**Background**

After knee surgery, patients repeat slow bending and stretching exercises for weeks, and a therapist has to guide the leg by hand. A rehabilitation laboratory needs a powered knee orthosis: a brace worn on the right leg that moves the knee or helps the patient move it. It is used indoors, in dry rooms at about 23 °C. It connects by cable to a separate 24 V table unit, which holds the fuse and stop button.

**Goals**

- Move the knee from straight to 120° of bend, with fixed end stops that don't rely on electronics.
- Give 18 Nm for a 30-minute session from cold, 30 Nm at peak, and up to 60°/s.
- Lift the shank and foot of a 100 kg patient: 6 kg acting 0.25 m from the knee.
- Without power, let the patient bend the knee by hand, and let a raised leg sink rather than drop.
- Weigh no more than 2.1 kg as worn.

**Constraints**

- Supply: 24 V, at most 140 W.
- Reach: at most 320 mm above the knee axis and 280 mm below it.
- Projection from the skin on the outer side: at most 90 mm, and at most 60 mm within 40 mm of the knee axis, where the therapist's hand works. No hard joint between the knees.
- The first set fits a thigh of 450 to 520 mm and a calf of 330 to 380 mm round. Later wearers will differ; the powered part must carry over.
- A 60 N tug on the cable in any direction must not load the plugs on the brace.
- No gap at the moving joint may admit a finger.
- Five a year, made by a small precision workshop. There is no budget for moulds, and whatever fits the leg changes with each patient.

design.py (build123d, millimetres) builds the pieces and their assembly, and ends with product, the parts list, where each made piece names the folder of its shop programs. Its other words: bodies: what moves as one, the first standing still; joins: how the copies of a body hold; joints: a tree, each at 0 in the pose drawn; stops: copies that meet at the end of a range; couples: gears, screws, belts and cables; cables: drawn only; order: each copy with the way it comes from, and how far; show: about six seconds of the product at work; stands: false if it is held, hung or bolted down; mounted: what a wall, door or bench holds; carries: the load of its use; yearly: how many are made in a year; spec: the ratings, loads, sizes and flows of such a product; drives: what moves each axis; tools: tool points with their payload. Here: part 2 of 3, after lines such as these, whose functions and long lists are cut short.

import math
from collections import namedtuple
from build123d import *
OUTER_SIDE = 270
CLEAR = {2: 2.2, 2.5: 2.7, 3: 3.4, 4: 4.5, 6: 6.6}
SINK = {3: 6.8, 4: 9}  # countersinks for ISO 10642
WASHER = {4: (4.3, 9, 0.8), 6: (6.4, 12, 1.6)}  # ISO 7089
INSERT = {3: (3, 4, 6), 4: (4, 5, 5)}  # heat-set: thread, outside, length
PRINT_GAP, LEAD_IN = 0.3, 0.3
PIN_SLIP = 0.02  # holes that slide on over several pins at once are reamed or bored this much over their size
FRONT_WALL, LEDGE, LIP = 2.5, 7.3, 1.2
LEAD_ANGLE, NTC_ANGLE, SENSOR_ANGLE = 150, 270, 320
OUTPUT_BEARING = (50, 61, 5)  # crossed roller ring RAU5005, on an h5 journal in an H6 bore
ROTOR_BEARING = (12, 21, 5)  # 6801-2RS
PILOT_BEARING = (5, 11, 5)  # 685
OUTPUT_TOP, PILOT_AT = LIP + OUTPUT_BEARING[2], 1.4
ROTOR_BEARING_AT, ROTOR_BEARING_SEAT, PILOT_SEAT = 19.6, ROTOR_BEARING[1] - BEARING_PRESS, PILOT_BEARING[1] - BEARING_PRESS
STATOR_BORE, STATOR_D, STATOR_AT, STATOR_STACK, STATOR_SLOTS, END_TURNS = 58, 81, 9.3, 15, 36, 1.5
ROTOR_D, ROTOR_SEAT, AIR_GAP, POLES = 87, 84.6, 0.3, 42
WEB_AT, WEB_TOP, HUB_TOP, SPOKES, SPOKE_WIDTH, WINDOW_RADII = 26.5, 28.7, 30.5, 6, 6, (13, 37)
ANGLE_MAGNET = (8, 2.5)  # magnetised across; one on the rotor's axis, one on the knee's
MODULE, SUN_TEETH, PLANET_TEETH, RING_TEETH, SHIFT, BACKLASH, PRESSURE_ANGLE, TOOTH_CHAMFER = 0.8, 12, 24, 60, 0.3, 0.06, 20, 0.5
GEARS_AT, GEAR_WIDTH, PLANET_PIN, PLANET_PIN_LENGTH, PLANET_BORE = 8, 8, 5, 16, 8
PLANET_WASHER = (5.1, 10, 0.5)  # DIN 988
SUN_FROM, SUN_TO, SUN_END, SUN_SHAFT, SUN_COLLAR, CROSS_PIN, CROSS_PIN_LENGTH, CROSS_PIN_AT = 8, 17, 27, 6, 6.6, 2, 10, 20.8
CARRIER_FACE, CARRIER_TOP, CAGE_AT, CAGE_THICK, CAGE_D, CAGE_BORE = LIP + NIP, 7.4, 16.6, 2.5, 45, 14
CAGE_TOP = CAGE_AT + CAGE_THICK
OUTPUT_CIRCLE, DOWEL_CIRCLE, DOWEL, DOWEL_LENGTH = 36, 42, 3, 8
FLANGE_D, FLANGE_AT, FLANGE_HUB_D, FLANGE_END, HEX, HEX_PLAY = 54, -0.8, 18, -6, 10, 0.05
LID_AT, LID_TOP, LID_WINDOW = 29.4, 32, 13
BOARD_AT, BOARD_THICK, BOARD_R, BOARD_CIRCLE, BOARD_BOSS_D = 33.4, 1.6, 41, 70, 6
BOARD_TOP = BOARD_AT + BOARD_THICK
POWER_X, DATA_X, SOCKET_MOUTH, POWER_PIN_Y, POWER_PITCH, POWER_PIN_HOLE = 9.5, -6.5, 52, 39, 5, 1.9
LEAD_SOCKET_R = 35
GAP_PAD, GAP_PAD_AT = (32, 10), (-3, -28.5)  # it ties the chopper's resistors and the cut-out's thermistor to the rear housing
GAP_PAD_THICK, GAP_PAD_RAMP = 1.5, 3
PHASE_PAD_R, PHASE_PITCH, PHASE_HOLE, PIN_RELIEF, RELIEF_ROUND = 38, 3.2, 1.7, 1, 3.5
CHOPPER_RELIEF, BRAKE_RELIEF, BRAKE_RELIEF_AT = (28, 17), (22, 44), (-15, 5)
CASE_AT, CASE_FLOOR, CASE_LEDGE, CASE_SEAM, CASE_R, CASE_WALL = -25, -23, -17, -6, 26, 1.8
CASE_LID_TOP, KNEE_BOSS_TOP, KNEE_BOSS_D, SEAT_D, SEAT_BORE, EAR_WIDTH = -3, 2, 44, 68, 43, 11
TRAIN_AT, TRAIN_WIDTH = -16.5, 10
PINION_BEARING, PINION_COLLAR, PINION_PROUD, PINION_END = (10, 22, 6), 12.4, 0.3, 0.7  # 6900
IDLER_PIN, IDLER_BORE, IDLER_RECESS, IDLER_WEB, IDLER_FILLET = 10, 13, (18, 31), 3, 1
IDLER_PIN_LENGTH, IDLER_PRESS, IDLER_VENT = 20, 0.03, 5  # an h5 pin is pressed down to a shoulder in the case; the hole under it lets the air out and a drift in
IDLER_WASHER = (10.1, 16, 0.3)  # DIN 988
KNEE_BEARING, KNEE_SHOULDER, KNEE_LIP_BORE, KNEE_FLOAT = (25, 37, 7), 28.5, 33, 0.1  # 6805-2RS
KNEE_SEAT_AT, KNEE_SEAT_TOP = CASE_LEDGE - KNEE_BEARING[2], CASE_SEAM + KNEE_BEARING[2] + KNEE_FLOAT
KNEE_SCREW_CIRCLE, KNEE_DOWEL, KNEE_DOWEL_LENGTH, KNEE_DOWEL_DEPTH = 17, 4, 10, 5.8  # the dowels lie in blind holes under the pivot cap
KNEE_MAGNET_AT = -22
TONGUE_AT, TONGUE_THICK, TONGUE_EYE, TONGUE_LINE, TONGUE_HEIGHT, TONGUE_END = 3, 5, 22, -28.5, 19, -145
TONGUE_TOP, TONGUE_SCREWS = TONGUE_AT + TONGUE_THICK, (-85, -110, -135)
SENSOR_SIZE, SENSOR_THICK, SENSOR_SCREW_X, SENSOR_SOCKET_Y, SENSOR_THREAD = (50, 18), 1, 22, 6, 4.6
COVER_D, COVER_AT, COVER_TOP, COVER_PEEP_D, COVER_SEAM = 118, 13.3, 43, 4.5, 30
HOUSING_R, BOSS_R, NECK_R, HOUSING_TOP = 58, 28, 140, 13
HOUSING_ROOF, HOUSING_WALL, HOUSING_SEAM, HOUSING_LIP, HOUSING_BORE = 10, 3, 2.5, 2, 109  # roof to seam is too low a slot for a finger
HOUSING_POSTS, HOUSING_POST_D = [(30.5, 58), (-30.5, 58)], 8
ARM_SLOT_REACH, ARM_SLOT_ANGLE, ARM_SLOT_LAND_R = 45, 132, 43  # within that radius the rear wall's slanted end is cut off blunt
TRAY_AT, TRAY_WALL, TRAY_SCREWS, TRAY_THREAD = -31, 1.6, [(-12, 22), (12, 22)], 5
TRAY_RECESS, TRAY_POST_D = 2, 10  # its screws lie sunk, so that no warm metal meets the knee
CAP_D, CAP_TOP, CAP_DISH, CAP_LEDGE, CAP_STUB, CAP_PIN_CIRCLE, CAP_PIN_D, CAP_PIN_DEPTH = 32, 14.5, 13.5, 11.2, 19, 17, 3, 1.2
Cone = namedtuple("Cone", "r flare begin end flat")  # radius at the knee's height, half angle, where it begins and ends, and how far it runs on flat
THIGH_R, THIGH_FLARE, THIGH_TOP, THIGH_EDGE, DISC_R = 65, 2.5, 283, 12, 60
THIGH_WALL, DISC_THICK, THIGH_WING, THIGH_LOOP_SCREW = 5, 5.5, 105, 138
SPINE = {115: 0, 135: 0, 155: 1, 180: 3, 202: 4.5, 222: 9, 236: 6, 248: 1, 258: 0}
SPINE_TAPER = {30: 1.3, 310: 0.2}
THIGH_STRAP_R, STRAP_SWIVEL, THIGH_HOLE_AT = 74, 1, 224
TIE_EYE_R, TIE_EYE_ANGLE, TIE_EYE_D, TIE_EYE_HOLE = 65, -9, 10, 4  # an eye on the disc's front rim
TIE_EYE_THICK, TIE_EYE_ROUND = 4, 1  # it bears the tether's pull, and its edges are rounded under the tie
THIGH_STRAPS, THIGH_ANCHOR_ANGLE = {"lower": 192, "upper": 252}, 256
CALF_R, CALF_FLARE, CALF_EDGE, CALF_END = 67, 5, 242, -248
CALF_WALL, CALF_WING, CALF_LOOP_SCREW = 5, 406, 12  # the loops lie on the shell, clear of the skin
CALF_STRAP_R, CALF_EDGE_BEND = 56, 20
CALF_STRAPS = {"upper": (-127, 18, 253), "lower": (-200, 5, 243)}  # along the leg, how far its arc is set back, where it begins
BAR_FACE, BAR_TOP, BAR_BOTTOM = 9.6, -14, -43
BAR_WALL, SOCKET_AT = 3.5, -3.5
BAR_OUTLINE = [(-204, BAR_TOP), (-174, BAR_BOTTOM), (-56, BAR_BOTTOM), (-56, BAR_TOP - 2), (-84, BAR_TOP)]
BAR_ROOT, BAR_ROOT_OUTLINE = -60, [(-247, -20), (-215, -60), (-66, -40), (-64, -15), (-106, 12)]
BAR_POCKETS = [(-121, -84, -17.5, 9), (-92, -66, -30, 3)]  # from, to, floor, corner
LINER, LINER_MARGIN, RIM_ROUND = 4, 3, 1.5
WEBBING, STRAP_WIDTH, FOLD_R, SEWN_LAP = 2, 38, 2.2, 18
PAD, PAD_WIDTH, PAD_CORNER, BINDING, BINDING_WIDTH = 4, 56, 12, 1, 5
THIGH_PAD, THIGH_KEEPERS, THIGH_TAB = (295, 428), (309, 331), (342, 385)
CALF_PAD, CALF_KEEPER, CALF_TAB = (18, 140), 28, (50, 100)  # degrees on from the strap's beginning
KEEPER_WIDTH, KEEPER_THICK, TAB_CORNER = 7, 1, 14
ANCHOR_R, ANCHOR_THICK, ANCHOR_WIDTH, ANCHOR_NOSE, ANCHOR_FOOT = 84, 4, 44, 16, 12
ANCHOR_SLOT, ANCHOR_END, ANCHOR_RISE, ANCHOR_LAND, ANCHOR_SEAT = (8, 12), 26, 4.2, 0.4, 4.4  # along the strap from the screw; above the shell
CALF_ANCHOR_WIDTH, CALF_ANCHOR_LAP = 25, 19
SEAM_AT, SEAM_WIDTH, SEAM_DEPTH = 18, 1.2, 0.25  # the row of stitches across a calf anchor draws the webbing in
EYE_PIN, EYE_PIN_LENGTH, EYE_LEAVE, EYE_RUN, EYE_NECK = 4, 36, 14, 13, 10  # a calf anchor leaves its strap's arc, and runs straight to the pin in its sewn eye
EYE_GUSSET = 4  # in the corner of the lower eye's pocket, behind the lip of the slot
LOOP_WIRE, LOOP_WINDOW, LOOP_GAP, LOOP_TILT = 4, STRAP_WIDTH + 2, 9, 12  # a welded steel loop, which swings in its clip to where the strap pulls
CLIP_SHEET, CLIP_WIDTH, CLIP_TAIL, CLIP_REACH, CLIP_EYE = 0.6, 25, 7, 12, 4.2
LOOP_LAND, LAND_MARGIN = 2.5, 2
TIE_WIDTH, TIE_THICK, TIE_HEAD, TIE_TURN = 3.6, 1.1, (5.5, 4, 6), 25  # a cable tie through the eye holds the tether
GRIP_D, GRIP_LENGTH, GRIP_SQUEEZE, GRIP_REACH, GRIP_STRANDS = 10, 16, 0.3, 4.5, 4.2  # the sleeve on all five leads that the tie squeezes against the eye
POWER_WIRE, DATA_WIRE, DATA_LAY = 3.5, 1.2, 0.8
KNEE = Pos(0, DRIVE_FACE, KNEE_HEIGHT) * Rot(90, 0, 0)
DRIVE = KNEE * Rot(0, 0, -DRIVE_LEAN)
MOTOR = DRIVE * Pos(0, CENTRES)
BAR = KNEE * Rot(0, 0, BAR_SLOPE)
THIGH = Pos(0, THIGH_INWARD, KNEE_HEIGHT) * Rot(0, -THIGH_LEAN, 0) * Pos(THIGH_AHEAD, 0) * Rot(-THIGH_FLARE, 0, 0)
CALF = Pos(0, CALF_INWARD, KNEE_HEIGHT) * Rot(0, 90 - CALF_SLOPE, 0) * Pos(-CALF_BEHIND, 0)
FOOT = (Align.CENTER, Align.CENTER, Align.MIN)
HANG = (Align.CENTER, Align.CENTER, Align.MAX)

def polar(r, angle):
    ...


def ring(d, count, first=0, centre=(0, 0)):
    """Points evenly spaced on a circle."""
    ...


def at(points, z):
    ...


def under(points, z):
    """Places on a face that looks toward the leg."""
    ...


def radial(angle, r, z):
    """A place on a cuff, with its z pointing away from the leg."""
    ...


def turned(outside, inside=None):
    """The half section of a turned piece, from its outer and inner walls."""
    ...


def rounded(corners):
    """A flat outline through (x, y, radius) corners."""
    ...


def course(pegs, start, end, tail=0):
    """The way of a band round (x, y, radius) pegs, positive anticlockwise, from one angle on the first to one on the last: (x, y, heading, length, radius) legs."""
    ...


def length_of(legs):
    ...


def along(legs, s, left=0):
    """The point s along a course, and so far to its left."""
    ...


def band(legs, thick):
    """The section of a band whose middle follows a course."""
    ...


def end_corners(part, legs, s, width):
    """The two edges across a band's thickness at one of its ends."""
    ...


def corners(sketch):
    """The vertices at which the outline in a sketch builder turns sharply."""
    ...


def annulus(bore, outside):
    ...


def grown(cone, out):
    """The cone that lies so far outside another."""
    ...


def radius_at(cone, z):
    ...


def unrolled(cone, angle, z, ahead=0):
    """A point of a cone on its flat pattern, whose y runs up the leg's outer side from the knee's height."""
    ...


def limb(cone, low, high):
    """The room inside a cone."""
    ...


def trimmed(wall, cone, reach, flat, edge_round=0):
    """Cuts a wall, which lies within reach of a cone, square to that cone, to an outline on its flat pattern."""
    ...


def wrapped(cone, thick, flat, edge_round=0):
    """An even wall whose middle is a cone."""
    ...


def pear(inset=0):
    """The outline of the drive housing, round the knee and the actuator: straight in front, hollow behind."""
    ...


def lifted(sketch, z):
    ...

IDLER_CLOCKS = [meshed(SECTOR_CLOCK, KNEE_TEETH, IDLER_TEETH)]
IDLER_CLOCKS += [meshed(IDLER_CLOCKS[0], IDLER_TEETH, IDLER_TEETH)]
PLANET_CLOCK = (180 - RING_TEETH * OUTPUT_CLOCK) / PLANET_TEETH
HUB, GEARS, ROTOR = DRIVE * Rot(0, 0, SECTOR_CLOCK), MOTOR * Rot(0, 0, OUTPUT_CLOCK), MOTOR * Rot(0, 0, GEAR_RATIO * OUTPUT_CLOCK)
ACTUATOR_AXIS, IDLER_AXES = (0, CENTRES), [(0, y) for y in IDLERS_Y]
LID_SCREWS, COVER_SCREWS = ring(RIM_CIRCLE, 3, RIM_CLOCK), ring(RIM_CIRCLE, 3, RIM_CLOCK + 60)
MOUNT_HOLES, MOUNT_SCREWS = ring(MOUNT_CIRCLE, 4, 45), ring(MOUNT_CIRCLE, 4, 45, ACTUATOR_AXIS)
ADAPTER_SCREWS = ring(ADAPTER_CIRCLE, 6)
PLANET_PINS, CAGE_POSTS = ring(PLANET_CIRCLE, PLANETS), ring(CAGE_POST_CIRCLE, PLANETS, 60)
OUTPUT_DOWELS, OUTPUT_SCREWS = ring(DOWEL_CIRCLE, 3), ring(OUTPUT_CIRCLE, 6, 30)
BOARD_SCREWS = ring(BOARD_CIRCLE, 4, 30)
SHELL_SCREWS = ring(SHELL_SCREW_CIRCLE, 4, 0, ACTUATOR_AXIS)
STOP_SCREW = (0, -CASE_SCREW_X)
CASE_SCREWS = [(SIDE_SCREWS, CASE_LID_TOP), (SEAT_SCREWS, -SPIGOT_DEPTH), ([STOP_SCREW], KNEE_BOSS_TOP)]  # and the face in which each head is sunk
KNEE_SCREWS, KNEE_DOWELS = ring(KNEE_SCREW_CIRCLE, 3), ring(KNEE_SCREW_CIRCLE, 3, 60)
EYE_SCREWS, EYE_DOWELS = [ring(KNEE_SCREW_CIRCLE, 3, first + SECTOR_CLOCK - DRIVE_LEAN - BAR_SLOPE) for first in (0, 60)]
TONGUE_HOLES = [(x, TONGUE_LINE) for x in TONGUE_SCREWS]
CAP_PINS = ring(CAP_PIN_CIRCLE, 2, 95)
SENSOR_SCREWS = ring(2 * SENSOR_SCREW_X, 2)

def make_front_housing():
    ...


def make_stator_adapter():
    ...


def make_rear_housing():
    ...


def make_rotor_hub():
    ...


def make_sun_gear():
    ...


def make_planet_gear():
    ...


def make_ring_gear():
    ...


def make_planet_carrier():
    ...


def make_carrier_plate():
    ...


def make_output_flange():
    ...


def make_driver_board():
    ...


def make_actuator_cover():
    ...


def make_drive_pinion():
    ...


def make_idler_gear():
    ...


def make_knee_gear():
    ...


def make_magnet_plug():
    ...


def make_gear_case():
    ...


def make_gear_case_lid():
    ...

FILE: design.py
def tongue_outline(play=0):
    top, bottom = TONGUE_LINE + TONGUE_HEIGHT / 2, TONGUE_LINE - TONGUE_HEIGHT / 2
    with BuildSketch() as outline:
        add(rounded([(TONGUE_END, bottom, 6), (-52, bottom, 30), (0, -20, 0), (0, 19, 0), (-74, top, 30), (TONGUE_END, top, 6)]))
        Circle(TONGUE_EYE)
        fillet([v for v in corners(outline) if v.X < 0], 8)
        if play:
            offset(amount=play)
    return outline.sketch


def make_calf_tongue():
    with BuildPart() as part:
        extrude(lifted(tongue_outline(), TONGUE_AT), TONGUE_THICK)
        with Locations(at(EYE_SCREWS, TONGUE_TOP)):
            CounterSinkHole(CLEAR[4] / 2, SINK[4] / 2, None, 90)
        for points, d in (([(0, 0)], CLEAR[6]), (EYE_DOWELS, KNEE_DOWEL + PIN_SLIP), (TONGUE_HOLES, 4)):
            with Locations(at(points, TONGUE_TOP)):
                Hole(d / 2)
    return part.part


PIVOT_CAP = ([(CAP_D, CAP_TOP, 0.6), (CAP_D, CAP_LEDGE + 0.3, 0.3), (CAP_STUB, CAP_LEDGE + 0.3), (CAP_STUB, TONGUE_TOP, 0.3)],
             [(CAP_D - 4, CAP_TOP), (CAP_D - 6, CAP_DISH), (CLEAR[6], CAP_DISH), (CLEAR[6], TONGUE_TOP)])


def make_pivot_cap():
    with BuildPart() as part:
        revolve(turned(*PIVOT_CAP), Axis.Z)
        with Locations(at(CAP_PINS, CAP_DISH)):
            Hole(CAP_PIN_D / 2, CAP_PIN_DEPTH)
    return part.part


def make_sensor_board():
    with BuildPart() as part:
        with BuildSketch():
            SlotOverall(*SENSOR_SIZE)
            with Locations(SENSOR_SCREWS):
                Circle(CLEAR[2] / 2, mode=Mode.SUBTRACT)
        extrude(amount=SENSOR_THICK)
    return part.part


def make_drive_housing():
    lip = HOUSING_SEAM - HOUSING_LIP
    with BuildPart() as part:
        extrude(lifted(pear(), HOUSING_SEAM), HOUSING_TOP - HOUSING_SEAM)
        fillet(part.edges().group_by(Axis.Z)[-1], 1.5)
        extrude(lifted(pear(TRAY_WALL + PRINT_GAP), lip), HOUSING_LIP)  # it locates the tray's rim
        extrude(lifted(pear(HOUSING_WALL), lip), HOUSING_ROOF - lip, mode=Mode.SUBTRACT)
        with BuildSketch(Plane.XY.offset(lip)):  # the slot in which the calf arm swings
            reach, land = ARM_SLOT_REACH, polar(ARM_SLOT_LAND_R, ARM_SLOT_ANGLE)
            Polygon((0, 0), (0, land[1]), land, polar(2 * reach, ARM_SLOT_ANGLE), (-reach, -reach), (reach, -reach), (reach, 0), align=None)
        extrude(amount=HOUSING_ROOF - lip, mode=Mode.SUBTRACT)
        with Locations(at([ACTUATOR_AXIS], HOUSING_ROOF)):
            Cylinder(HOUSING_BORE / 2, HOUSING_TOP, align=FOOT, mode=Mode.SUBTRACT)
        with Locations((0, 0, HOUSING_TOP)):
            CounterBoreHole(CAP_D / 2 - 3, CAP_D / 2 + 1, HOUSING_TOP - CAP_LEDGE)
        with Locations(at(HOUSING_POSTS, CASE_LID_TOP)):
            Cylinder(HOUSING_POST_D / 2, HOUSING_ROOF - CASE_LID_TOP + 1, align=FOOT)
            Hole(INSERT[3][1] / 2, INSERT[3][2] + 2)
    return part.part


def make_drive_tray():
    floor = TRAY_AT + TRAY_WALL
    with BuildPart() as part:
        extrude(lifted(pear(), TRAY_AT), HOUSING_SEAM - TRAY_AT)
        fillet(part.edges().group_by(Axis.Z)[0], 2.5)
        extrude(lifted(pear(TRAY_WALL), floor), HOUSING_SEAM - floor, mode=Mode.SUBTRACT)
        with Locations(at([ACTUATOR_AXIS], TRAY_AT)):
            Cylinder(DISC_R + PRINT_GAP, CASE_AT - TRAY_AT, align=FOOT, mode=Mode.SUBTRACT)
        with Locations(at(TRAY_SCREWS, floor)):
            Cylinder(TRAY_POST_D / 2, CASE_AT - floor, align=FOOT)
        with Locations(under(TRAY_SCREWS, TRAY_AT + TRAY_RECESS)):
            CounterSinkHole(CLEAR[3] / 2, SINK[3] / 2, CASE_AT - TRAY_AT, 90)
    return part.part


# ================================================================ straps, common to both cuffs
HALF_WEB, LAYER = WEBBING / 2, WEBBING + 0.1  # LAYER: from the middle of a webbing to that of its own doubled end
LOOP_PITCH, LOOP_HINGE = LOOP_GAP + LOOP_WIRE, Pos(0, CLIP_REACH, CLIP_SHEET + CLIP_EYE / 2) * Rot(-LOOP_TILT, 0, 0)


def soft_piece(legs, thick, width, corner):
    """A pad or tab, bent along a course, with round corners."""
    with BuildPart() as part:
        extrude(band(legs, thick), width / 2, both=True)
        fillet([e for s in (0, length_of(legs)) for e in end_corners(part, legs, s, width)], corner)
    return part.part


def arc(r, begin, end):
    return course([(0, 0, r)], begin, end)


def binding(r, begin, end):
    """The tape that is sewn round a pad's edge."""
    inset = math.degrees(BINDING_WIDTH / r)
    with BuildPart() as part:
        add(soft_piece(arc(r, begin, end), PAD, PAD_WIDTH, PAD_CORNER))
        add(soft_piece(arc(r, begin + inset, end - inset), PAD, PAD_WIDTH - 2 * BINDING_WIDTH, PAD_CORNER - BINDING_WIDTH), mode=Mode.SUBTRACT)
        extrude(annulus(2 * r - BINDING, 2 * r + BINDING), PAD_WIDTH, both=True, mode=Mode.INTERSECT)
    return part.part


def loop_land():
    """The flat on a shell that a loop's clip is screwed to; it backs the clip up to its eye."""
    with BuildPart() as land:
        with BuildSketch():
            with Locations((0, (CLIP_REACH - CLIP_TAIL) / 2)):
                RectangleRounded(CLIP_WIDTH + 2 * LAND_MARGIN, CLIP_REACH + CLIP_TAIL + 2 * LAND_MARGIN, 2 * LAND_MARGIN)
        extrude(amount=-8)
    return land.part


def fold(seat, way):
    """The peg of a strap's course that a loop's free bar makes."""
    return *tuple((seat * LOOP_HINGE * Pos(0, LOOP_PITCH)).position)[:2], way * (FOLD_R + HALF_WEB)


KEEPER_BEND, KEEPER_RISE = 1.5, LAYER
KEEPER_COURSE = [(-PAD_WIDTH / 2 + 1, KEEPER_THICK / 2, 0, 4, 0)]
KEEPER_COURSE += course([(-PAD_WIDTH / 2 + 5, KEEPER_THICK / 2 + KEEPER_BEND, KEEPER_BEND), (-STRAP_WIDTH / 2 - 0.5, KEEPER_THICK / 2 + KEEPER_RISE - KEEPER_BEND, -KEEPER_BEND),
                         (STRAP_WIDTH / 2 + 0.5, KEEPER_THICK / 2 + KEEPER_RISE - KEEPER_BEND, -KEEPER_BEND), (PAD_WIDTH / 2 - 5, KEEPER_THICK / 2 + KEEPER_BEND, KEEPER_BEND)], 270, 270, 4)


def make_strap_keeper():
    with BuildPart() as part:
        extrude(band(KEEPER_COURSE, KEEPER_THICK), KEEPER_WIDTH / 2, both=True)
    return part.part


# ================================================================ thigh cuff
THIGH_BORE = Cone(THIGH_R, THIGH_FLARE, THIGH_WING - 10, OUTER_SIDE, DISC_R + 20)  # round the back of the thigh, then flat along its outer side
THIGH_MIDDLE, THIGH_LINER = grown(THIGH_BORE, THIGH_WALL / 2), grown(THIGH_BORE, -LINER / 2)
DRIVE_ON_THIGH, CALF_ON_BAR = THIGH.inverse() * DRIVE, BAR.inverse() * CALF
DISC_X, _, DISC_Z = (THIGH.inverse() * MOTOR * Pos(0, 0, CASE_AT)).position


def thigh_outline(cone, margin=0):
    disc = Vector(unrolled(cone, OUTER_SIDE, DISC_Z, DISC_X))
    with BuildSketch() as outline:
        add(rounded([(THIGH_EDGE, disc.Y, 0), (*unrolled(cone, OUTER_SIDE, THIGH_TOP, THIGH_EDGE), 48), (*unrolled(cone, 190, THIGH_TOP), 300), (*unrolled(cone, THIGH_WING, THIGH_TOP), 20),
                     (*unrolled(cone, THIGH_WING, 156), 16), (*unrolled(cone, 196, 128), 60), (disc.X - 36, disc.Y - 40, 0)]))
        with Locations(disc):
            Circle(DISC_R - 0.5)
        fillet(corners(outline), 8)
        if margin:
            offset(amount=margin)
    return outline.face()


def thigh_out(which):
    return radius_at(THIGH_BORE, THIGH_STRAPS[which]) + THIGH_WALL


def thigh_ring(which):
    """The plane of a strap, square to the cuff's flat side."""
    return Pos(0, 0, THIGH_STRAPS[which]) * Rot(THIGH_FLARE, 0, 0) * Rot(0, -STRAP_SWIVEL, 0)


def thigh_loop_seat(which):
    return radial(THIGH_LOOP_SCREW, thigh_out(which) + LOOP_LAND, 0) * Rot(0, 0, 180)


def anchor_frame(which):
    return Rot(0, 0, THIGH_ANCHOR_ANGLE) * Pos(thigh_out(which) + ANCHOR_RISE - ANCHOR_R, 0)


ANCHOR_LANDS = [thigh_ring(w) * radial(THIGH_ANCHOR_ANGLE, thigh_out(w) + ANCHOR_LAND, 0) for w in THIGH_STRAPS]
THIGH_LOOP_LANDS = [thigh_ring(w) * thigh_loop_seat(w) for w in THIGH_STRAPS]


def thigh_section(z, share):
    """All that the shell's outer face takes in at one height, with so much of the spine."""
    r = radius_at(grown(THIGH_BORE, THIGH_WALL), z)
    swell = {THIGH_BORE.begin: 0, **SPINE, OUTER_SIDE: 0}
    ends = [polar(math.radians(r), angle + 90) for angle in (THIGH_BORE.begin, OUTER_SIDE)]
    back = Edge.make_spline([polar(r + share * out, angle) for angle, out in swell.items()], ends, parameters=list(swell), scale=False)
    with BuildSketch(Plane.XY.offset(z)) as section:
        with BuildLine():
            add(back)
            Polyline(back @ 1, (THIGH_BORE.flat - 5, -r), (THIGH_BORE.flat - 5, -r / 2), (-r / 2, 0), back @ 0)
        make_face()
    return section.sketch


def make_thigh_shell():
    with BuildPart() as wall:
        loft([thigh_section(*row) for row in SPINE_TAPER.items()], ruled=True)
        add(limb(THIGH_BORE, 0, 2 * THIGH_TOP), mode=Mode.SUBTRACT)
    with BuildPart() as tie_eye:
        with BuildSketch(Plane.XY.offset(CASE_AT)):
            root, eye = [Vector(ACTUATOR_AXIS) + Vector(polar(r, TIE_EYE_ANGLE)) for r in (DISC_R - TIE_EYE_D, TIE_EYE_R)]
            SlotArc(Edge.make_line(root, eye), TIE_EYE_D)
            with Locations(eye):
                Circle(TIE_EYE_HOLE / 2, mode=Mode.SUBTRACT)
        extrude(amount=-TIE_EYE_THICK)
        fillet(tie_eye.edges().group_by(Axis.Z)[0], TIE_EYE_ROUND)
    with BuildPart() as seat:  # the disc under the gear case, and the wedge that blends it into the cuff
        with BuildSketch(Plane.XY.offset(CASE_AT)):
            with Locations(ACTUATOR_AXIS):
                Circle(DISC_R)
        extrude(amount=-DISC_THICK + 0.4)
        with BuildSketch(Plane.XY.offset(CASE_AT - 2)):
            with Locations(ACTUATOR_AXIS):
                Circle(DISC_R - 2)
                Polygon((-70, -2), (0, -52), (70, -52), (70, -70), (-70, -70), align=None, mode=Mode.SUBTRACT)
        extrude(amount=-45)
    with BuildPart() as part:
        add(DRIVE_ON_THIGH * seat.part)
        add([p * loop_land() for p in THIGH_LOOP_LANDS])
        with Locations(ANCHOR_LANDS):
            Cylinder(ANCHOR_FOOT / 2 + 1, THIGH_WALL, align=HANG)
        add(limb(THIGH_MIDDLE, 0, THIGH_TOP), mode=Mode.SUBTRACT)
        add(trimmed(wall.solid(), THIGH_MIDDLE, 4 * THIGH_WALL, thigh_outline(THIGH_MIDDLE), RIM_ROUND))
        add(DRIVE_ON_THIGH * tie_eye.part)
        with Locations([DRIVE_ON_THIGH * p for p in at(MOUNT_SCREWS, CASE_AT)]):  # a key reaches the actuator's screws through these
            Hole(7, 50)
        with Locations([DRIVE_ON_THIGH * p for p in under(SHELL_SCREWS, CASE_AT - DISC_THICK + 0.3)]):
            CounterSinkHole(CLEAR[4] / 2, SINK[4] / 2, DISC_THICK, 90)
            Cylinder(SINK[4] / 2 + 0.5, 40, align=FOOT, mode=Mode.SUBTRACT)
        with Locations(ANCHOR_LANDS + THIGH_LOOP_LANDS):
            Hole(INSERT[4][1] / 2, 2 * THIGH_WALL)
        with Locations(radial(OUTER_SIDE + 1, radius_at(THIGH_MIDDLE, THIGH_HOLE_AT), THIGH_HOLE_AT)):
            Hole(2, THIGH_WALL)
    return part.part


def make_thigh_liner():
    with BuildPart() as part:
        add(wrapped(THIGH_LINER, LINER, thigh_outline(THIGH_LINER, LINER_MARGIN)))
    return part.part


def thigh_strap_course(which):
    """From the hook tab through the loop, back round the front of the thigh and round the anchor's bar, behind which its end is sewn down."""
    out, inner = thigh_out(which), THIGH_STRAP_R + HALF_WEB
    wing, edge = polar(out - 9, THIGH_WING), (THIGH_EDGE, 8 - out - HALF_WEB)
    bar = [(*tuple((anchor_frame(which) * Pos(polar(ANCHOR_R, math.degrees(s / ANCHOR_R)))).position)[:2], ANCHOR_THICK / 2 + HALF_WEB + 0.1)
           for s in (ANCHOR_SLOT[1] + ANCHOR_THICK / 2, (ANCHOR_SLOT[1] + ANCHOR_END) / 2, ANCHOR_END - ANCHOR_THICK / 2)]
    leaving = course([(*edge, 8), (0, 0, inner)], OUTER_SIDE, 0)[1][2] - 90
    return course([(0, 0, inner + 2 * WEBBING), (*wing, 12 + LAYER), fold(thigh_loop_seat(which), 1), (*wing, -12), (0, 0, -inner), (*edge, -8), (0, 0, -out - HALF_WEB),
                   *bar, (*edge, 8 + LAYER)], sum(THIGH_TAB) / 2, leaving, SEWN_LAP)


def webbing(legs, width):
    with BuildPart() as part:
        extrude(band(legs, WEBBING), width / 2, both=True)
    return part.part


def make_lower_thigh_strap():
    return webbing(thigh_strap_course("lower"), STRAP_WIDTH)


def make_upper_thigh_strap():
    return webbing(thigh_strap_course("upper"), STRAP_WIDTH)


THIGH_PAD_COURSE, THIGH_BINDING = arc(THIGH_STRAP_R - BINDING - PAD / 2, *THIGH_PAD), (THIGH_STRAP_R - BINDING / 2, *THIGH_PAD)
THIGH_TAB_COURSE = arc(THIGH_STRAP_R + 3 * HALF_WEB, *THIGH_TAB)


def make_thigh_pad():
    return soft_piece(THIGH_PAD_COURSE, PAD, PAD_WIDTH, PAD_CORNER)


def make_thigh_pad_binding():
    return binding(*THIGH_BINDING)


def make_thigh_hook_tab():
    return soft_piece(THIGH_TAB_COURSE, WEBBING, STRAP_WIDTH, TAB_CORNER)


def make_thigh_anchor():
    """A tab with a slot and a bar: the webbing is sewn round the bar and is not pierced."""
    stretch = lambda begin, end: arc(ANCHOR_R, math.degrees(begin / ANCHOR_R), math.degrees(end / ANCHOR_R))
    legs, shell = stretch(-ANCHOR_NOSE, ANCHOR_END), ANCHOR_R - ANCHOR_RISE
    with BuildPart() as part:
        extrude(band(legs, ANCHOR_THICK), ANCHOR_WIDTH / 2, both=True)
        fillet(end_corners(part, legs, 0, ANCHOR_WIDTH), ANCHOR_WIDTH / 2 - 2)
        extrude(band(stretch(*ANCHOR_SLOT), 2 * ANCHOR_THICK), STRAP_WIDTH / 2 + 0.5, both=True, mode=Mode.SUBTRACT)
        fillet(part.edges().filter_by(Axis.Z).filter_by(lambda e: e.center().Y > sum(ANCHOR_SLOT) / 2), ANCHOR_THICK / 2 - 0.1)
        with Locations(radial(0, shell + ANCHOR_LAND, 0)):
            Cylinder(ANCHOR_FOOT / 2, ANCHOR_RISE, align=FOOT)
        with Locations(radial(0, ANCHOR_R + ANCHOR_THICK / 2, 0)):
            CounterBoreHole(CLEAR[4] / 2, 5, ANCHOR_RISE + ANCHOR_THICK / 2 - ANCHOR_SEAT, 10)
    return part.part


# ================================================================ calf cuff
CALF_BORE = Cone(CALF_R, CALF_FLARE, CALF_EDGE - 12, CALF_WING + 12, 0)  # from the outer side of the calf round the shin
CALF_MIDDLE, CALF_LINER = grown(CALF_BORE, CALF_WALL / 2), grown(CALF_BORE, -LINER / 2)
ANCHOR_Y = -CALF_STRAP_R - 3 * HALF_WEB  # the middle of an anchor's webbing, where it runs straight into the bar
EYE_R = EYE_PIN / 2 + HALF_WEB + 0.1
EYE_PIN_AT = (EYE_RUN, ANCHOR_Y - EYE_R)


def calf_outline(cone, margin=0):
    edge = [(CALF_EDGE, CALF_END, 18), (291, CALF_END, 12), (305, -215, 14), (CALF_WING, -224, 12), (CALF_WING, -88, 22), (340, -63, 60), (278, -63, 25), (CALF_EDGE, -106, 30)]
    with BuildSketch() as outline:
        add(rounded([(*unrolled(cone, angle, z), corner) for angle, z, corner in edge]))
        if margin:
            offset(amount=margin)
    return outline.face()


def calf_ring(which):
    return Pos(0, 0, CALF_STRAPS[which][0])


def calf_loop_seat(which):
    return radial(CALF_LOOP_SCREW, radius_at(CALF_BORE, CALF_STRAPS[which][0]) + CALF_WALL + LOOP_LAND, 0)


def calf_strap_course(which):
    """From the anchor round the calf, over the shell's inner edge, through the loop and back to the hook tab."""
    z, back, begin = CALF_STRAPS[which]
    wing = polar(radius_at(CALF_BORE, z + STRAP_WIDTH / 2) + CALF_WALL + HALF_WEB - CALF_EDGE_BEND, CALF_WING - 1)
    doubled = [(*wing, CALF_EDGE_BEND + LAYER)] if which == "upper" else []  # the lower strap's tail passes clear of the edge
    return course([(-back, 0, -CALF_STRAP_R - HALF_WEB), (*wing, -CALF_EDGE_BEND), fold(calf_loop_seat(which), 1), *doubled,
                   (-back, 0, CALF_STRAP_R + 5 * HALF_WEB)], begin, begin - sum(CALF_TAB) / 2)


def eye_frame(which):
    """Its x runs along the straight end of an anchor."""
    _, back, begin = CALF_STRAPS[which]
    return Pos(-back, 0) * Rot(0, 0, begin + EYE_LEAVE - OUTER_SIDE)

def calf_anchor_course(which):
    """From its lap on the strap into the bar, round the pin, and back on itself to a cross seam."""
    _, back, begin = CALF_STRAPS[which]
    pin, neck = [tuple((eye_frame(which) * Pos(p)).position)[:2] for p in (EYE_PIN_AT, (EYE_RUN - EYE_NECK, ANCHOR_Y - LAYER - 4))]
    return course([(-back, 0, -ANCHOR_Y), (*pin, -EYE_R), (*neck, 4), (-back, 0, ANCHOR_Y - LAYER)], begin - math.degrees(CALF_ANCHOR_LAP / CALF_STRAP_R), begin)


def on_calf_strap(which):
    """The middle of a strap's arc, turned to where the strap begins."""
    z, back, begin = CALF_STRAPS[which]
    return CALF * Pos(-back, 0, z) * Rot(0, 0, begin)


CALF_LOOP_LANDS = [calf_ring(w) * calf_loop_seat(w) for w in CALF_STRAPS]


def bar_section(z, inset=0):
    """The bar's outline at depth z: it flares from its flat outer face to the cuff."""
    f = (BAR_FACE - z) / (BAR_FACE - BAR_ROOT)
    points = [(a[0] + (b[0] - a[0]) * f + inward[0] * inset, a[1] + (b[1] - a[1]) * f + inward[1] * inset, r)
              for a, b, inward, r in zip(BAR_OUTLINE, BAR_ROOT_OUTLINE, ((2.4, -1), (0.4, 1), (-1, 1), (-1, -0.8), (-0.2, -1)), (5, 6, 4, 4, 30))]
    return lifted(rounded(points), z)


def eye_pocket(which):
    """The slot for a calf anchor, and the pocket with two grooves in which its pin lies; it opens under the liner."""
    x, y = EYE_PIN_AT
    with BuildPart() as pocket:
        with Locations((x, ANCHOR_Y - LAYER / 2 + PRINT_GAP)):
            Box(40, LAYER + WEBBING + 4 * PRINT_GAP, CALF_ANCHOR_WIDTH + 1, align=(Align.MAX, Align.CENTER, Align.CENTER))
        with Locations((x - EYE_NECK, y - EYE_R - WEBBING)):
            Box(EYE_NECK + EYE_R + WEBBING, 30, CALF_ANCHOR_WIDTH + 1, align=(Align.MIN, Align.MIN, Align.CENTER))
        if which == "lower":  # the upper pocket breaks out through the bar's flank, and leaves no lip
            chamfer(pocket.edges().filter_by(Axis.Z).group_by(Axis.Y)[0].sort_by(Axis.X)[0], EYE_GUSSET)
        with BuildSketch():
            SlotArc(Edge.make_line((x, y), (x, y + 24)), EYE_PIN + 0.2)
        extrude(amount=EYE_PIN_LENGTH / 2 + PRINT_GAP, both=True)
    return pocket.part


def make_calf_shell():
    leg = lambda out: CALF_ON_BAR * limb(grown(CALF_BORE, out), -300, 0)
    eyes = [CALF_ON_BAR * calf_ring(w) * eye_frame(w) for w in CALF_STRAPS]
    with BuildPart() as hollow:
        loft([bar_section(SOCKET_AT, BAR_WALL), bar_section(BAR_ROOT, BAR_WALL)])
        add(leg(CALF_WALL + 0.5), mode=Mode.SUBTRACT)
        split(bisect_by=Plane.YZ.offset(BAR_POCKETS[1][0] + 4), keep=Keep.BOTTOM)
        split(bisect_by=Plane.YZ.offset(BAR_OUTLINE[0][0]), keep=Keep.TOP)
        with Locations([p * Pos(EYE_RUN - 12, ANCHOR_Y + 5) for p in eyes]):  # blocks for the strap anchors
            Box(40, 36, EYE_PIN_LENGTH + 6, mode=Mode.SUBTRACT)
        with Locations((BAR_POCKETS[0][0] - 3, BAR_POCKETS[0][2] - 3, 0)):  # under the top pocket
            Box(50, 50, 120, align=(Align.MIN, Align.MIN, Align.CENTER), mode=Mode.SUBTRACT)
    with BuildPart() as arm:  # it runs in under the housing
        outline = rounded([(-90, BAR_BOTTOM + 0.6, 3), (-53, BAR_BOTTOM + 0.6, 25), (-4, -22, 3), (-4, 24, 3), (-75, BAR_TOP - 0.6, 6), (-90, BAR_TOP - 0.6, 3)])
        extrude(lifted(outline, TONGUE_AT), BAR_FACE - TONGUE_AT)
        chamfer(arm.edges().group_by(Axis.Z)[-1], RIM_ROUND - 0.3)
        Hole(TONGUE_EYE + 3)
        split(bisect_by=Plane.YZ.offset(-12), keep=Keep.BOTTOM)
    with BuildPart() as part:
        loft([bar_section(BAR_FACE, RIM_ROUND), bar_section(BAR_FACE - RIM_ROUND), bar_section(BAR_ROOT)], ruled=True)
        add([CALF_ON_BAR * p * loop_land() for p in CALF_LOOP_LANDS])
        add([leg(CALF_WALL / 2), hollow.part], mode=Mode.SUBTRACT)
        add(arm.part)
        add(CALF_ON_BAR * wrapped(CALF_MIDDLE, CALF_WALL, calf_outline(CALF_MIDDLE), RIM_ROUND))
        with BuildSketch(Plane.XY.offset(TONGUE_AT)):  # socket for the tongue, open toward the knee
            add(tongue_outline(PRINT_GAP))
            with Locations((-30, TONGUE_LINE)):
                Rectangle(60, TONGUE_HEIGHT + 2 * PRINT_GAP)
        extrude(amount=TONGUE_THICK + PRINT_GAP, mode=Mode.SUBTRACT)
        for k, (left, right, floor, corner) in enumerate(BAR_POCKETS):  # the stepped pocket in the top
            with BuildSketch(Plane.XZ.offset(-floor)):
                with Locations(((left + right) / 2, -20)):
                    RectangleRounded(right - left, 20 + k, corner)
            extrude(amount=-50, mode=Mode.SUBTRACT)
        with Locations(under(TONGUE_HOLES, SOCKET_AT)):
            Hole(CLEAR[4] / 2, TONGUE_AT - SOCKET_AT + 1)
            Cylinder(5, 60, align=FOOT, mode=Mode.SUBTRACT)
        add([p * eye_pocket(w) for p, w in zip(eyes, CALF_STRAPS)], mode=Mode.SUBTRACT)
        with Locations([CALF_ON_BAR * p for p in CALF_LOOP_LANDS]):
            Hole(INSERT[4][1] / 2, 2 * CALF_WALL)
    return part.part


CALF_PAD_COURSE, CALF_BINDING = arc(CALF_STRAP_R - BINDING - PAD / 2, -CALF_PAD[1], -CALF_PAD[0]), (CALF_STRAP_R - BINDING / 2, -CALF_PAD[1], -CALF_PAD[0])
CALF_TAB_COURSE = arc(CALF_STRAP_R + 3 * HALF_WEB, -CALF_TAB[1], -CALF_TAB[0])


def make_calf_liner():
    with BuildPart() as part:
        add(wrapped(CALF_LINER, LINER, calf_outline(CALF_LINER, LINER_MARGIN)))
    return part.part


def make_upper_calf_strap():
    return webbing(calf_strap_course("upper"), STRAP_WIDTH)


def make_lower_calf_strap():
    return webbing(calf_strap_course("lower"), STRAP_WIDTH)


def calf_anchor(which):
    legs = calf_anchor_course(which)
    with BuildPart() as part:
        add(webbing(legs, CALF_ANCHOR_WIDTH))
        fillet(end_corners(part, legs, 0, CALF_ANCHOR_WIDTH), ANCHOR_NOSE / 2)
        with BuildSketch():
            Polygon(*[along(legs, SEAM_AT + side * SEAM_WIDTH / 2, deep * SEAM_DEPTH - HALF_WEB) for side, deep in ((-1, -1), (1, -1), (1, 1), (-1, 1))], align=None)
        extrude(amount=CALF_ANCHOR_WIDTH, both=True, mode=Mode.SUBTRACT)
    return part.part


def make_upper_calf_anchor():
    return calf_anchor("upper")


def make_lower_calf_anchor():
    return calf_anchor("lower")


def make_calf_pad():
    return soft_piece(CALF_PAD_COURSE, PAD, PAD_WIDTH, PAD_CORNER)


def make_calf_pad_binding():
    return binding(*CALF_BINDING)


def make_calf_hook_tab():
    return soft_piece(CALF_TAB_COURSE, WEBBING, STRAP_WIDTH, TAB_CORNER)


# ================================================================ bought parts
def make_screw(kind, d, length):
    with BuildPart() as part:
        head_d, high, key = {"cap": {2: (3.8, 2, 1.5), 2.5: (4.5, 2.5, 2), 3: (5.5, 3, 2.5), 4: (7, 4, 3)}, "button": {3: (5.7, 1.65, 2), 4: (7.6, 2.2, 2.5), 6: (10.5, 3.3, 4)},
                             "sunk": {3: (6.72, 1.86, 2), 4: (8.96, 2.48, 2.5)}}[kind][d]
        top = 0 if kind == "sunk" else high
        head = {"cap": [(head_d, high, 0.25), (head_d, 0), (d, 0)], "sunk": [(head_d, 0), (d, -high)]}.get(
            kind, [(0.45 * head_d, high), (0.75 * head_d, 0.72 * high), (head_d, 0.25 * high), (head_d, 0), (d, 0)])
        revolve(turned(head + [(d, -length, 0.1 * d)]), Axis.Z)
        with BuildSketch(Plane.XY.offset(top)):
            RegularPolygon(key / 2, 6, major_radius=False)
        extrude(amount=-0.6 * high, mode=Mode.SUBTRACT)
    return part.part


def make_ring(bore, outside, width, z=0):
    """A washer, insert, sleeve, needle cage or ring of a bearing."""
    with BuildPart() as part:
        with BuildSketch(Plane.XY.offset(z)):
            Circle(outside / 2)
            Circle(bore / 2, mode=Mode.SUBTRACT)
        extrude(amount=width)
    return part.part


def make_bearing(size, split_d):
    return make_ring(size[0], split_d - 0.25, size[2]), make_ring(split_d + 0.25, size[1], size[2])


def make_pin(d, length, edge=None):
    with BuildPart() as part:
        revolve(turned([(d, length, edge or d / 10), (d, 0, edge or d / 10)]), Axis.Z)
    return part.part


def make_strap_loop():
    """A strap, with its hook tab, is passed through it and folded back; the bar that lies in the clip is on the x axis."""
    with BuildPart() as part:
        with BuildSketch(mode=Mode.PRIVATE) as middle:
            RectangleRounded(LOOP_WINDOW + LOOP_WIRE, LOOP_PITCH, 0.75 * LOOP_WIRE, align=(Align.CENTER, Align.MIN))
        with BuildSketch(Plane.YZ):
            Circle(LOOP_WIRE / 2)
        sweep(path=middle.wire())
    return part.part


def make_loop_clip():
    """A strip folded round the loop's bar, with the screw through both its leaves."""
    eye, half = (CLIP_REACH, CLIP_SHEET + CLIP_EYE / 2), CLIP_WIDTH / 2
    with BuildPart() as part:
        extrude(rounded([(-half, -CLIP_TAIL, half - 1), (half, -CLIP_TAIL, half - 1), (half, CLIP_REACH, 0), (-half, CLIP_REACH, 0)]), 2 * CLIP_SHEET)
        with Locations(Pos(0, *eye) * Rot(0, 90, 0)):
            Cylinder(CLIP_EYE / 2 + CLIP_SHEET, CLIP_WIDTH)
            Cylinder(CLIP_EYE / 2, CLIP_WIDTH, mode=Mode.SUBTRACT)
        Hole(CLEAR[4] / 2)
    return part.part


def stator_slots():
    with BuildSketch() as slots:
        with PolarLocations(35.7, STATOR_SLOTS):
            Rectangle(7, 3.2)
    return lifted(slots.sketch, STATOR_AT)


def make_stator():
    with BuildPart() as part:
        add(make_ring(STATOR_BORE, STATOR_D, STATOR_STACK, STATOR_AT))
        extrude(stator_slots(), STATOR_STACK, mode=Mode.SUBTRACT)
    return part.part


def make_winding():
    with BuildPart() as part:
        extrude(stator_slots(), STATOR_STACK)
        add([make_ring(64, 79, END_TURNS, z) for z in (STATOR_AT - END_TURNS, STATOR_AT + STATOR_STACK)])
    return part.part


def make_magnet_ring():
    with BuildPart() as part:
        add(make_ring(STATOR_D + 2 * AIR_GAP, ROTOR_SEAT, STATOR_STACK, STATOR_AT))
        with PolarLocations(STATOR_D / 2, POLES):
            Box(6, 1, 2 * WEB_TOP, mode=Mode.SUBTRACT)
        revolve(turned([(ROTOR_D, WEB_TOP), (ROTOR_D, STATOR_AT)],
                       [(ROTOR_SEAT, WEB_TOP), (ROTOR_SEAT, WEB_AT), (ROTOR_SEAT - 0.8, WEB_AT), (ROTOR_SEAT - 0.8, STATOR_AT)]), Axis.Z)
    return part.part


# Connectors: (width, height, socket's depth, plug's width, height and length in the socket, plug's length outside). They open toward +y, with the mouth at y = 0.
XT30, DATA_PLUG = (10.2, 5.2, 14, 8.6, 3.6, 6, 15), (7.8, 4.6, 11, 6.4, 3, 5, 17)
LEAD_PLUG, NTC_PLUG = (8, 2.9, 4.3, 6.6, 1.7, 3, 2), (4, 2.9, 4.3, 2.6, 1.7, 3, 2)
PLUG_GRIP = 0.04


def plug_section(width, high, middle):
    """Two cut corners key the plug."""
    with BuildSketch(Plane.XZ) as section:
        with Locations((0, middle)):
            Rectangle(width, high)
        chamfer(section.vertices().group_by(Axis.X)[0], high / 4)
    return section.sketch


def make_socket(width, high, deep, plug_width, plug_high, inside, _):
    with BuildPart() as part:
        Box(width, deep, high, align=(Align.CENTER, Align.MAX, Align.MIN))
        extrude(plug_section(plug_width, plug_high, high / 2), inside, mode=Mode.SUBTRACT)
    return part.part


def make_plug(width, high, _, plug_width, plug_high, inside, outside):
    with BuildPart() as part:
        extrude(plug_section(plug_width + PLUG_GRIP, plug_high + PLUG_GRIP, high / 2), inside)
        extrude(plug_section(width, high, high / 2), -outside)
    return part.part


def make_gap_pad():
    """One end is squeezed between housing and board, round the thermistor; the rest lies down in the relief under the chopper's resistors."""
    end, edge = GAP_PAD[0] / 2, -CHOPPER_RELIEF[0] / 2 - GAP_PAD_AT[0]
    foot, high, low = edge + GAP_PAD_RAMP, BOARD_AT - LID_TOP, GAP_PAD_THICK - PIN_RELIEF
    with BuildPart() as part:
        with BuildSketch(Plane.XZ):
            Polygon((-end, 0), (edge, 0), (foot, -PIN_RELIEF), (end, -PIN_RELIEF), (end, low), (foot, low), (edge, high), (-end, high), align=None)
        extrude(amount=GAP_PAD[1] / 2, both=True)
    return part.part


def make_tether_plug():
    with BuildPart() as part:
        with BuildSketch(Plane.XZ):
            RectangleRounded(15, 7, 2)
        extrude(amount=-30)
    return part.part


def make_tape():
    with BuildPart() as part:
        with BuildSketch(Plane.XZ):
            SlotCenterToCenter(4, 5.2)
            SlotCenterToCenter(4, 4.2, mode=Mode.SUBTRACT)
        extrude(amount=9, both=True)
    return part.part


# Strain relief: the sleeve's hot-melt lining bonds each lead, and the tie, drawn to 80 N and cut flush, clamps the sleeve on the thigh shell's eye.
GRIP_WAIST = GRIP_D / 2 - GRIP_SQUEEZE
RED_STRAND, BLACK_STRAND, DATA_STRAND = ring(GRIP_STRANDS, 3, 30)


def make_tether_sleeve():
    with BuildPart() as part:
        with BuildSketch():
            Circle(GRIP_D / 2)
            for points, d in (([RED_STRAND, BLACK_STRAND], POWER_WIRE), (ring(2 * DATA_LAY, 3, 0, DATA_STRAND), DATA_WIRE)):
                with Locations(points):
                    Circle(d / 2, mode=Mode.SUBTRACT)
        extrude(amount=GRIP_LENGTH / 2, both=True)
    return part.part


def make_cable_tie():
    """From its head round the sleeve, through the eye and under its rim, back into the head; the eye's hole is on the y axis."""
    in_hole = math.sqrt(TIE_EYE_HOLE**2 - TIE_WIDTH**2) / 2
    pegs = [(GRIP_REACH, GRIP_WAIST, GRIP_WAIST + TIE_THICK / 2),
            *[(x, TIE_EYE_ROUND - TIE_EYE_THICK, TIE_EYE_ROUND + TIE_THICK / 2) for x in (in_hole + TIE_EYE_ROUND, TIE_EYE_D / 2 - TIE_EYE_ROUND)]]
    legs = course(pegs + pegs[:1], 90, 90)
    _, _, heading, run, _ = front = legs[-2]
    with BuildPart() as part:
        for stretch in (legs[:2], legs[2:]):
            extrude(band(stretch, TIE_THICK), TIE_WIDTH / 2, both=True)
        with Locations(Pos(along([front], run / 2, TIE_THICK / 2)) * Rot(0, 0, heading)):
            Box(*TIE_HEAD, align=(Align.CENTER, Align.MAX, Align.CENTER))
    return part.part


POWER_PORT, DATA_PORT = MOTOR * Pos(POWER_X, SOCKET_MOUTH, BOARD_TOP), MOTOR * Pos(DATA_X, SOCKET_MOUTH, BOARD_TOP)
SENSOR = DRIVE * Pos(0, 0, CASE_AT) * Rot(0, 180, 0)
NTC_PORT, LEAD_PORT = [MOTOR * Rot(0, 0, angle - 90) * Pos(0, LEAD_SOCKET_R + 2, BOARD_TOP) for angle in (NTC_ANGLE, SENSOR_ANGLE)]
LEAD_PORTS = [LEAD_PORT, SENSOR * Pos(0, SENSOR_SOCKET_Y + 2, SENSOR_THICK)]
TIE = MOTOR * Pos(*polar(TIE_EYE_R, TIE_EYE_ANGLE), CASE_AT) * Rot(0, 0, TIE_TURN) * Rot(90, 0, 0)
GRIP = TIE * Pos(GRIP_REACH, GRIP_WAIST)
TAPE = KNEE * Pos(93, 73, -17) * Rot(0, 0, -134)
SLEEVE, SLEEVE_LENGTH = KNEE * Pos(94, 20, 18) * Rot(0, 0, -120), 8
TETHER_END = KNEE * Pos(270, 331, 16) * Rot(0, 0, -78)

if __name__ == "__main__":
    output_inner, output_outer = make_bearing(OUTPUT_BEARING, 55.5)
    rotor_inner, rotor_outer = make_bearing(ROTOR_BEARING, 15.15)
    pilot_inner, pilot_outer = make_bearing(PILOT_BEARING, 7.1)
    pinion_inner, pinion_outer = make_bearing(PINION_BEARING, 14.05)
    knee_inner, knee_outer = make_bearing(KNEE_BEARING, 29.05)
    planet, planet_needles, planet_pin = make_planet_gear(), make_ring(PLANET_PIN + 0.04, PLANET_BORE, GEAR_WIDTH), make_pin(PLANET_PIN, PLANET_PIN_LENGTH)
    idler, idler_needles, idler_pin = make_idler_gear(), make_ring(IDLER_PIN + 0.04, IDLER_BORE, TRAIN_WIDTH), make_pin(IDLER_PIN, IDLER_PIN_LENGTH, 0.5)
    planet_washer, idler_washer, angle_magnet = make_ring(*PLANET_WASHER), make_ring(*IDLER_WASHER), make_pin(*ANGLE_MAGNET, 0.2)
    eye_pin, dowel, knee_dowel = [make_pin(*size) for size in ((EYE_PIN, EYE_PIN_LENGTH), (DOWEL, DOWEL_LENGTH), (KNEE_DOWEL, KNEE_DOWEL_LENGTH))]
    washer, (insert_m3, insert_m4) = make_ring(*WASHER[4]), [make_ring(*size, -size[2]) for size in INSERT.values()]
    sunk_m3x6, sunk_m3x8, sunk_m3x10, sunk_m3x16, sunk_m4x12 = [make_screw("sunk", *size) for size in ((3, 6), (3, 8), (3, 10), (3, 16), (4, 12))]
    cap_m2x5, board_screw, cap_m3x8, cover_screw, cap_m4x12 = [make_screw("cap", *size) for size in ((2, 5), (2.5, 5), (3, 8), (3, 20), (4, 12))]
    flange_screw, loop_screw, anchor_screw = [make_screw("button", *size) for size in ((3, 8), (4, 8), (4, 10))]
    thigh_pad, thigh_binding, thigh_tab, thigh_anchor = make_thigh_pad(), make_thigh_pad_binding(), make_thigh_hook_tab(), make_thigh_anchor()
    calf_pad, calf_binding, calf_tab, keeper = make_calf_pad(), make_calf_pad_binding(), make_calf_hook_tab(), make_strap_keeper()
    strap_loop, loop_clip = make_strap_loop(), make_loop_clip()
    lead_socket, lead_plug = make_socket(*LEAD_PLUG), make_plug(*LEAD_PLUG)
    WASHER_THICK = WASHER[4][2]
    thigh_rings, calf_rings = [THIGH * thigh_ring(w) for w in THIGH_STRAPS], [CALF * calf_ring(w) for w in CALF_STRAPS]
    anchor_lands, loop_lands = [THIGH * p for p in ANCHOR_LANDS], [THIGH * p for p in THIGH_LOOP_LANDS] + [CALF * p for p in CALF_LOOP_LANDS]
    anchor_seats, loop_seats = [p * Pos(0, 0, ANCHOR_SEAT - ANCHOR_LAND) for p in anchor_lands], [p * Pos(0, 0, 2 * CLIP_SHEET) for p in loop_lands]
    tongue_seats = [BAR * p for p in under(TONGUE_HOLES, SOCKET_AT)]
    keepers = [p * radial(a, THIGH_STRAP_R, 0) for p in thigh_rings for a in THIGH_KEEPERS] + [on_calf_strap(w) * radial(-CALF_KEEPER, CALF_STRAP_R, 0) for w in CALF_STRAPS]
    assembly = Compound(children=[
        THIGH * make_thigh_shell(),  # Thigh shell-1
        THIGH * make_thigh_liner(),  # Thigh liner-1
        thigh_rings[0] * make_lower_thigh_strap(),  # Lower thigh strap-1
        thigh_rings[1] * make_upper_thigh_strap(),  # Upper thigh strap-1
        *[p * thigh_pad for p in thigh_rings],  # Thigh pad
        *[p * thigh_binding for p in thigh_rings],  # Thigh pad binding
        *[p * thigh_tab for p in thigh_rings],  # Thigh hook tab
        *[p * anchor_frame(w) * thigh_anchor for p, w in zip(thigh_rings, THIGH_STRAPS)],  # Thigh anchor
        BAR * make_calf_shell(),  # Calf shell-1
        CALF * make_calf_liner(),  # Calf liner-1
        calf_rings[0] * make_upper_calf_strap(),  # Upper calf strap-1
        calf_rings[1] * make_lower_calf_strap(),  # Lower calf strap-1
        calf_rings[0] * make_upper_calf_anchor(),  # Upper calf anchor-1
        calf_rings[1] * make_lower_calf_anchor(),  # Lower calf anchor-1
        *[p * eye_frame(w) * Pos(*EYE_PIN_AT, -EYE_PIN_LENGTH / 2) * eye_pin for p, w in zip(calf_rings, CALF_STRAPS)],  # Eye pin
        *[on_calf_strap(w) * calf_pad for w in CALF_STRAPS],  # Calf pad
        *[on_calf_strap(w) * calf_binding for w in CALF_STRAPS],  # Calf pad binding
        *[on_calf_strap(w) * calf_tab for w in CALF_STRAPS],  # Calf hook tab
        *[p * LOOP_HINGE * strap_loop for p in loop_lands],  # Strap loop
        *[p * loop_clip for p in loop_lands],  # Loop clip
        *[p * Rot(90, 0, 0) * keeper for p in keepers],  # Strap keeper
        *[p * insert_m4 for p in anchor_lands + loop_lands],  # Cuff insert
        *[p * washer for p in anchor_seats + loop_seats],  # Strap washer
        *[p * Pos(0, 0, WASHER_THICK) * anchor_screw for p in anchor_seats],  # Anchor screw
        *[p * Pos(0, 0, WASHER_THICK) * loop_screw for p in loop_seats],  # Loop screw
        MOTOR * make_actuator_cover(),  # Actuator cover-1
        *[MOTOR * p * cover_screw for p in at(COVER_SCREWS, COVER_TOP)],  # Cover screw
        MOTOR * make_front_housing(),  # Front housing-1
        MOTOR * make_rear_housing(),  # Rear housing-1
        *[MOTOR * p * cap_m3x8 for p in at(LID_SCREWS, LID_TOP)],  # Lid screw
        MOTOR * make_stator_adapter(),  # Stator adapter-1
        *[MOTOR * p * sunk_m3x6 for p in under(ADAPTER_SCREWS, 0)],  # Adapter screw
        MOTOR * make_stator(),  # Stator-1
        MOTOR * make_winding(),  # Winding-1
        ROTOR * make_magnet_ring(),  # Magnet ring-1
        ROTOR * make_rotor_hub(),  # Rotor hub-1
        ROTOR * Pos(0, 0, HUB_TOP - ANGLE_MAGNET[1]) * angle_magnet,  # Rotor magnet-1
        ROTOR * make_sun_gear(),  # Sun gear-1
        ROTOR * radial(0, -CROSS_PIN_LENGTH / 2, CROSS_PIN_AT) * make_ring(CROSS_PIN - 0.8, CROSS_PIN + 0.03, CROSS_PIN_LENGTH),  # Cross pin-1
        MOTOR * Pos(0, 0, ROTOR_BEARING_AT) * rotor_inner,  # Rotor bearing inner-1
        MOTOR * Pos(0, 0, ROTOR_BEARING_AT) * rotor_outer,  # Rotor bearing outer-1
        MOTOR * Pos(0, 0, PILOT_AT) * pilot_inner,  # Pilot bearing inner-1
        MOTOR * Pos(0, 0, PILOT_AT) * pilot_outer,  # Pilot bearing outer-1
        MOTOR * Rot(0, 0, 180 / RING_TEETH) * make_ring_gear(),  # Ring gear-1
        *[GEARS * p * Rot(0, 0, PLANET_CLOCK) * planet for p in at(PLANET_PINS, GEARS_AT)],  # Planet gear
        *[GEARS * p * planet_needles for p in at(PLANET_PINS, GEARS_AT)],  # Needle cage
        *[GEARS * p * planet_pin for p in at(PLANET_PINS, CAGE_TOP - PLANET_PIN_LENGTH)],  # Planet pin
        *[GEARS * p * planet_washer for p in at(PLANET_PINS, CARRIER_TOP) + at(PLANET_PINS, CAGE_AT - PLANET_WASHER[2])],  # Planet washer
        GEARS * make_planet_carrier(),  # Planet carrier-1
        GEARS * Pos(0, 0, CAGE_AT) * make_carrier_plate(),  # Carrier plate-1
        *[GEARS * p * sunk_m3x8 for p in at(CAGE_POSTS, CAGE_TOP)],  # Carrier screw
        MOTOR * Pos(0, 0, LIP) * output_inner,  # Output bearing inner-1
        MOTOR * Pos(0, 0, LIP) * output_outer,  # Output bearing outer-1
        GEARS * make_output_flange(),  # Output flange-1
        *[GEARS * p * dowel for p in at(OUTPUT_DOWELS, FLANGE_AT)],  # Output dowel
        *[GEARS * p * flange_screw for p in under(OUTPUT_SCREWS, FLANGE_AT)],  # Flange screw
        MOTOR * Pos(*GAP_PAD_AT, LID_TOP) * make_gap_pad(),  # Thermal pad-1
        MOTOR * Pos(0, 0, BOARD_AT) * make_driver_board(),  # Driver board-1
        *[MOTOR * p * board_screw for p in at(BOARD_SCREWS, BOARD_TOP)],  # Board screw
        POWER_PORT * make_socket(*XT30),  # Power socket-1
        POWER_PORT * make_plug(*XT30),  # Power plug-1
        DATA_PORT * make_socket(*DATA_PLUG),  # Data socket-1
        DATA_PORT * make_plug(*DATA_PLUG),  # Data plug-1
        NTC_PORT * make_socket(*NTC_PLUG),  # Thermistor socket-1
        NTC_PORT * make_plug(*NTC_PLUG),  # Thermistor plug-1
        *[p * lead_socket for p in LEAD_PORTS],  # Sensor socket
        *[p * lead_plug for p in LEAD_PORTS],  # Sensor plug
        *[DRIVE * p * cap_m4x12 for p in under(MOUNT_SCREWS, CASE_SEAM)],  # Mount screw
        DRIVE * make_gear_case(),  # Gear case-1
        DRIVE * make_gear_case_lid(),  # Gear case lid-1
        *[DRIVE * p * sunk_m3x10 for points, z in CASE_SCREWS[:2] for p in at(points, z)],  # Case screw
        DRIVE * Pos(*STOP_SCREW, KNEE_BOSS_TOP) * sunk_m3x16,  # Stop block screw-1
        *[DRIVE * p * sunk_m4x12 for p in under(SHELL_SCREWS, CASE_AT - DISC_THICK + 0.3)],  # Shell screw
        GEARS * make_drive_pinion(),  # Drive pinion-1
        MOTOR * Pos(0, 0, CASE_FLOOR) * pinion_inner,  # Pinion bearing inner-1
        MOTOR * Pos(0, 0, CASE_FLOOR) * pinion_outer,  # Pinion bearing outer-1
        *[DRIVE * p * Rot(0, 0, clock) * idler for p, clock in zip(at(IDLER_AXES, TRAIN_AT), IDLER_CLOCKS)],  # Idler gear
        *[DRIVE * p * idler_needles for p in at(IDLER_AXES, TRAIN_AT)],  # Idler cage
        *[DRIVE * p * idler_pin for p in at(IDLER_AXES, CASE_FLOOR)],  # Idler pin
        *[DRIVE * p * idler_washer for p in at(IDLER_AXES, CASE_LEDGE) + at(IDLER_AXES, CASE_SEAM - IDLER_WASHER[2])],  # Idler washer
        HUB * make_knee_gear(),  # Knee gear-1
        *[DRIVE * Pos(0, 0, z) * knee_inner for z in (KNEE_SEAT_AT, CASE_SEAM)],  # Knee bearing inner
        *[DRIVE * Pos(0, 0, z) * knee_outer for z in (KNEE_SEAT_AT, CASE_SEAM)],  # Knee bearing outer
        HUB * make_magnet_plug(),  # Magnet plug-1
        HUB * Pos(0, 0, KNEE_MAGNET_AT) * angle_magnet,  # Knee magnet-1
        BAR * make_calf_tongue(),  # Calf tongue-1
        *[HUB * p * knee_dowel for p in at(KNEE_DOWELS, TONGUE_TOP - KNEE_DOWEL_LENGTH - 0.2)],  # Knee dowel
        *[HUB * p * sunk_m4x12 for p in at(KNEE_SCREWS, TONGUE_TOP)],  # Knee screw
        *[p * washer for p in tongue_seats],  # Tongue washer
        *[p * Pos(0, 0, WASHER_THICK) * cap_m4x12 for p in tongue_seats],  # Tongue screw
        DRIVE * make_drive_housing(),  # Drive housing-1
        *[DRIVE * p * insert_m3 for p in under(HOUSING_POSTS, CASE_LID_TOP)],  # Housing insert
        *[DRIVE * p * cap_m3x8 for p in under(HOUSING_POSTS, CASE_SEAM)],  # Housing screw
        SENSOR * make_sensor_board(),  # Sensor board-1
        *[SENSOR * p * cap_m2x5 for p in at(SENSOR_SCREWS, SENSOR_THICK)],  # Sensor screw

        DRIVE * make_drive_tray(),  # Drive tray-1
        *[DRIVE * p * sunk_m3x8 for p in under(TRAY_SCREWS, TRAY_AT + TRAY_RECESS)],  # Tray screw
        DRIVE * make_pivot_cap(),  # Pivot cap-1
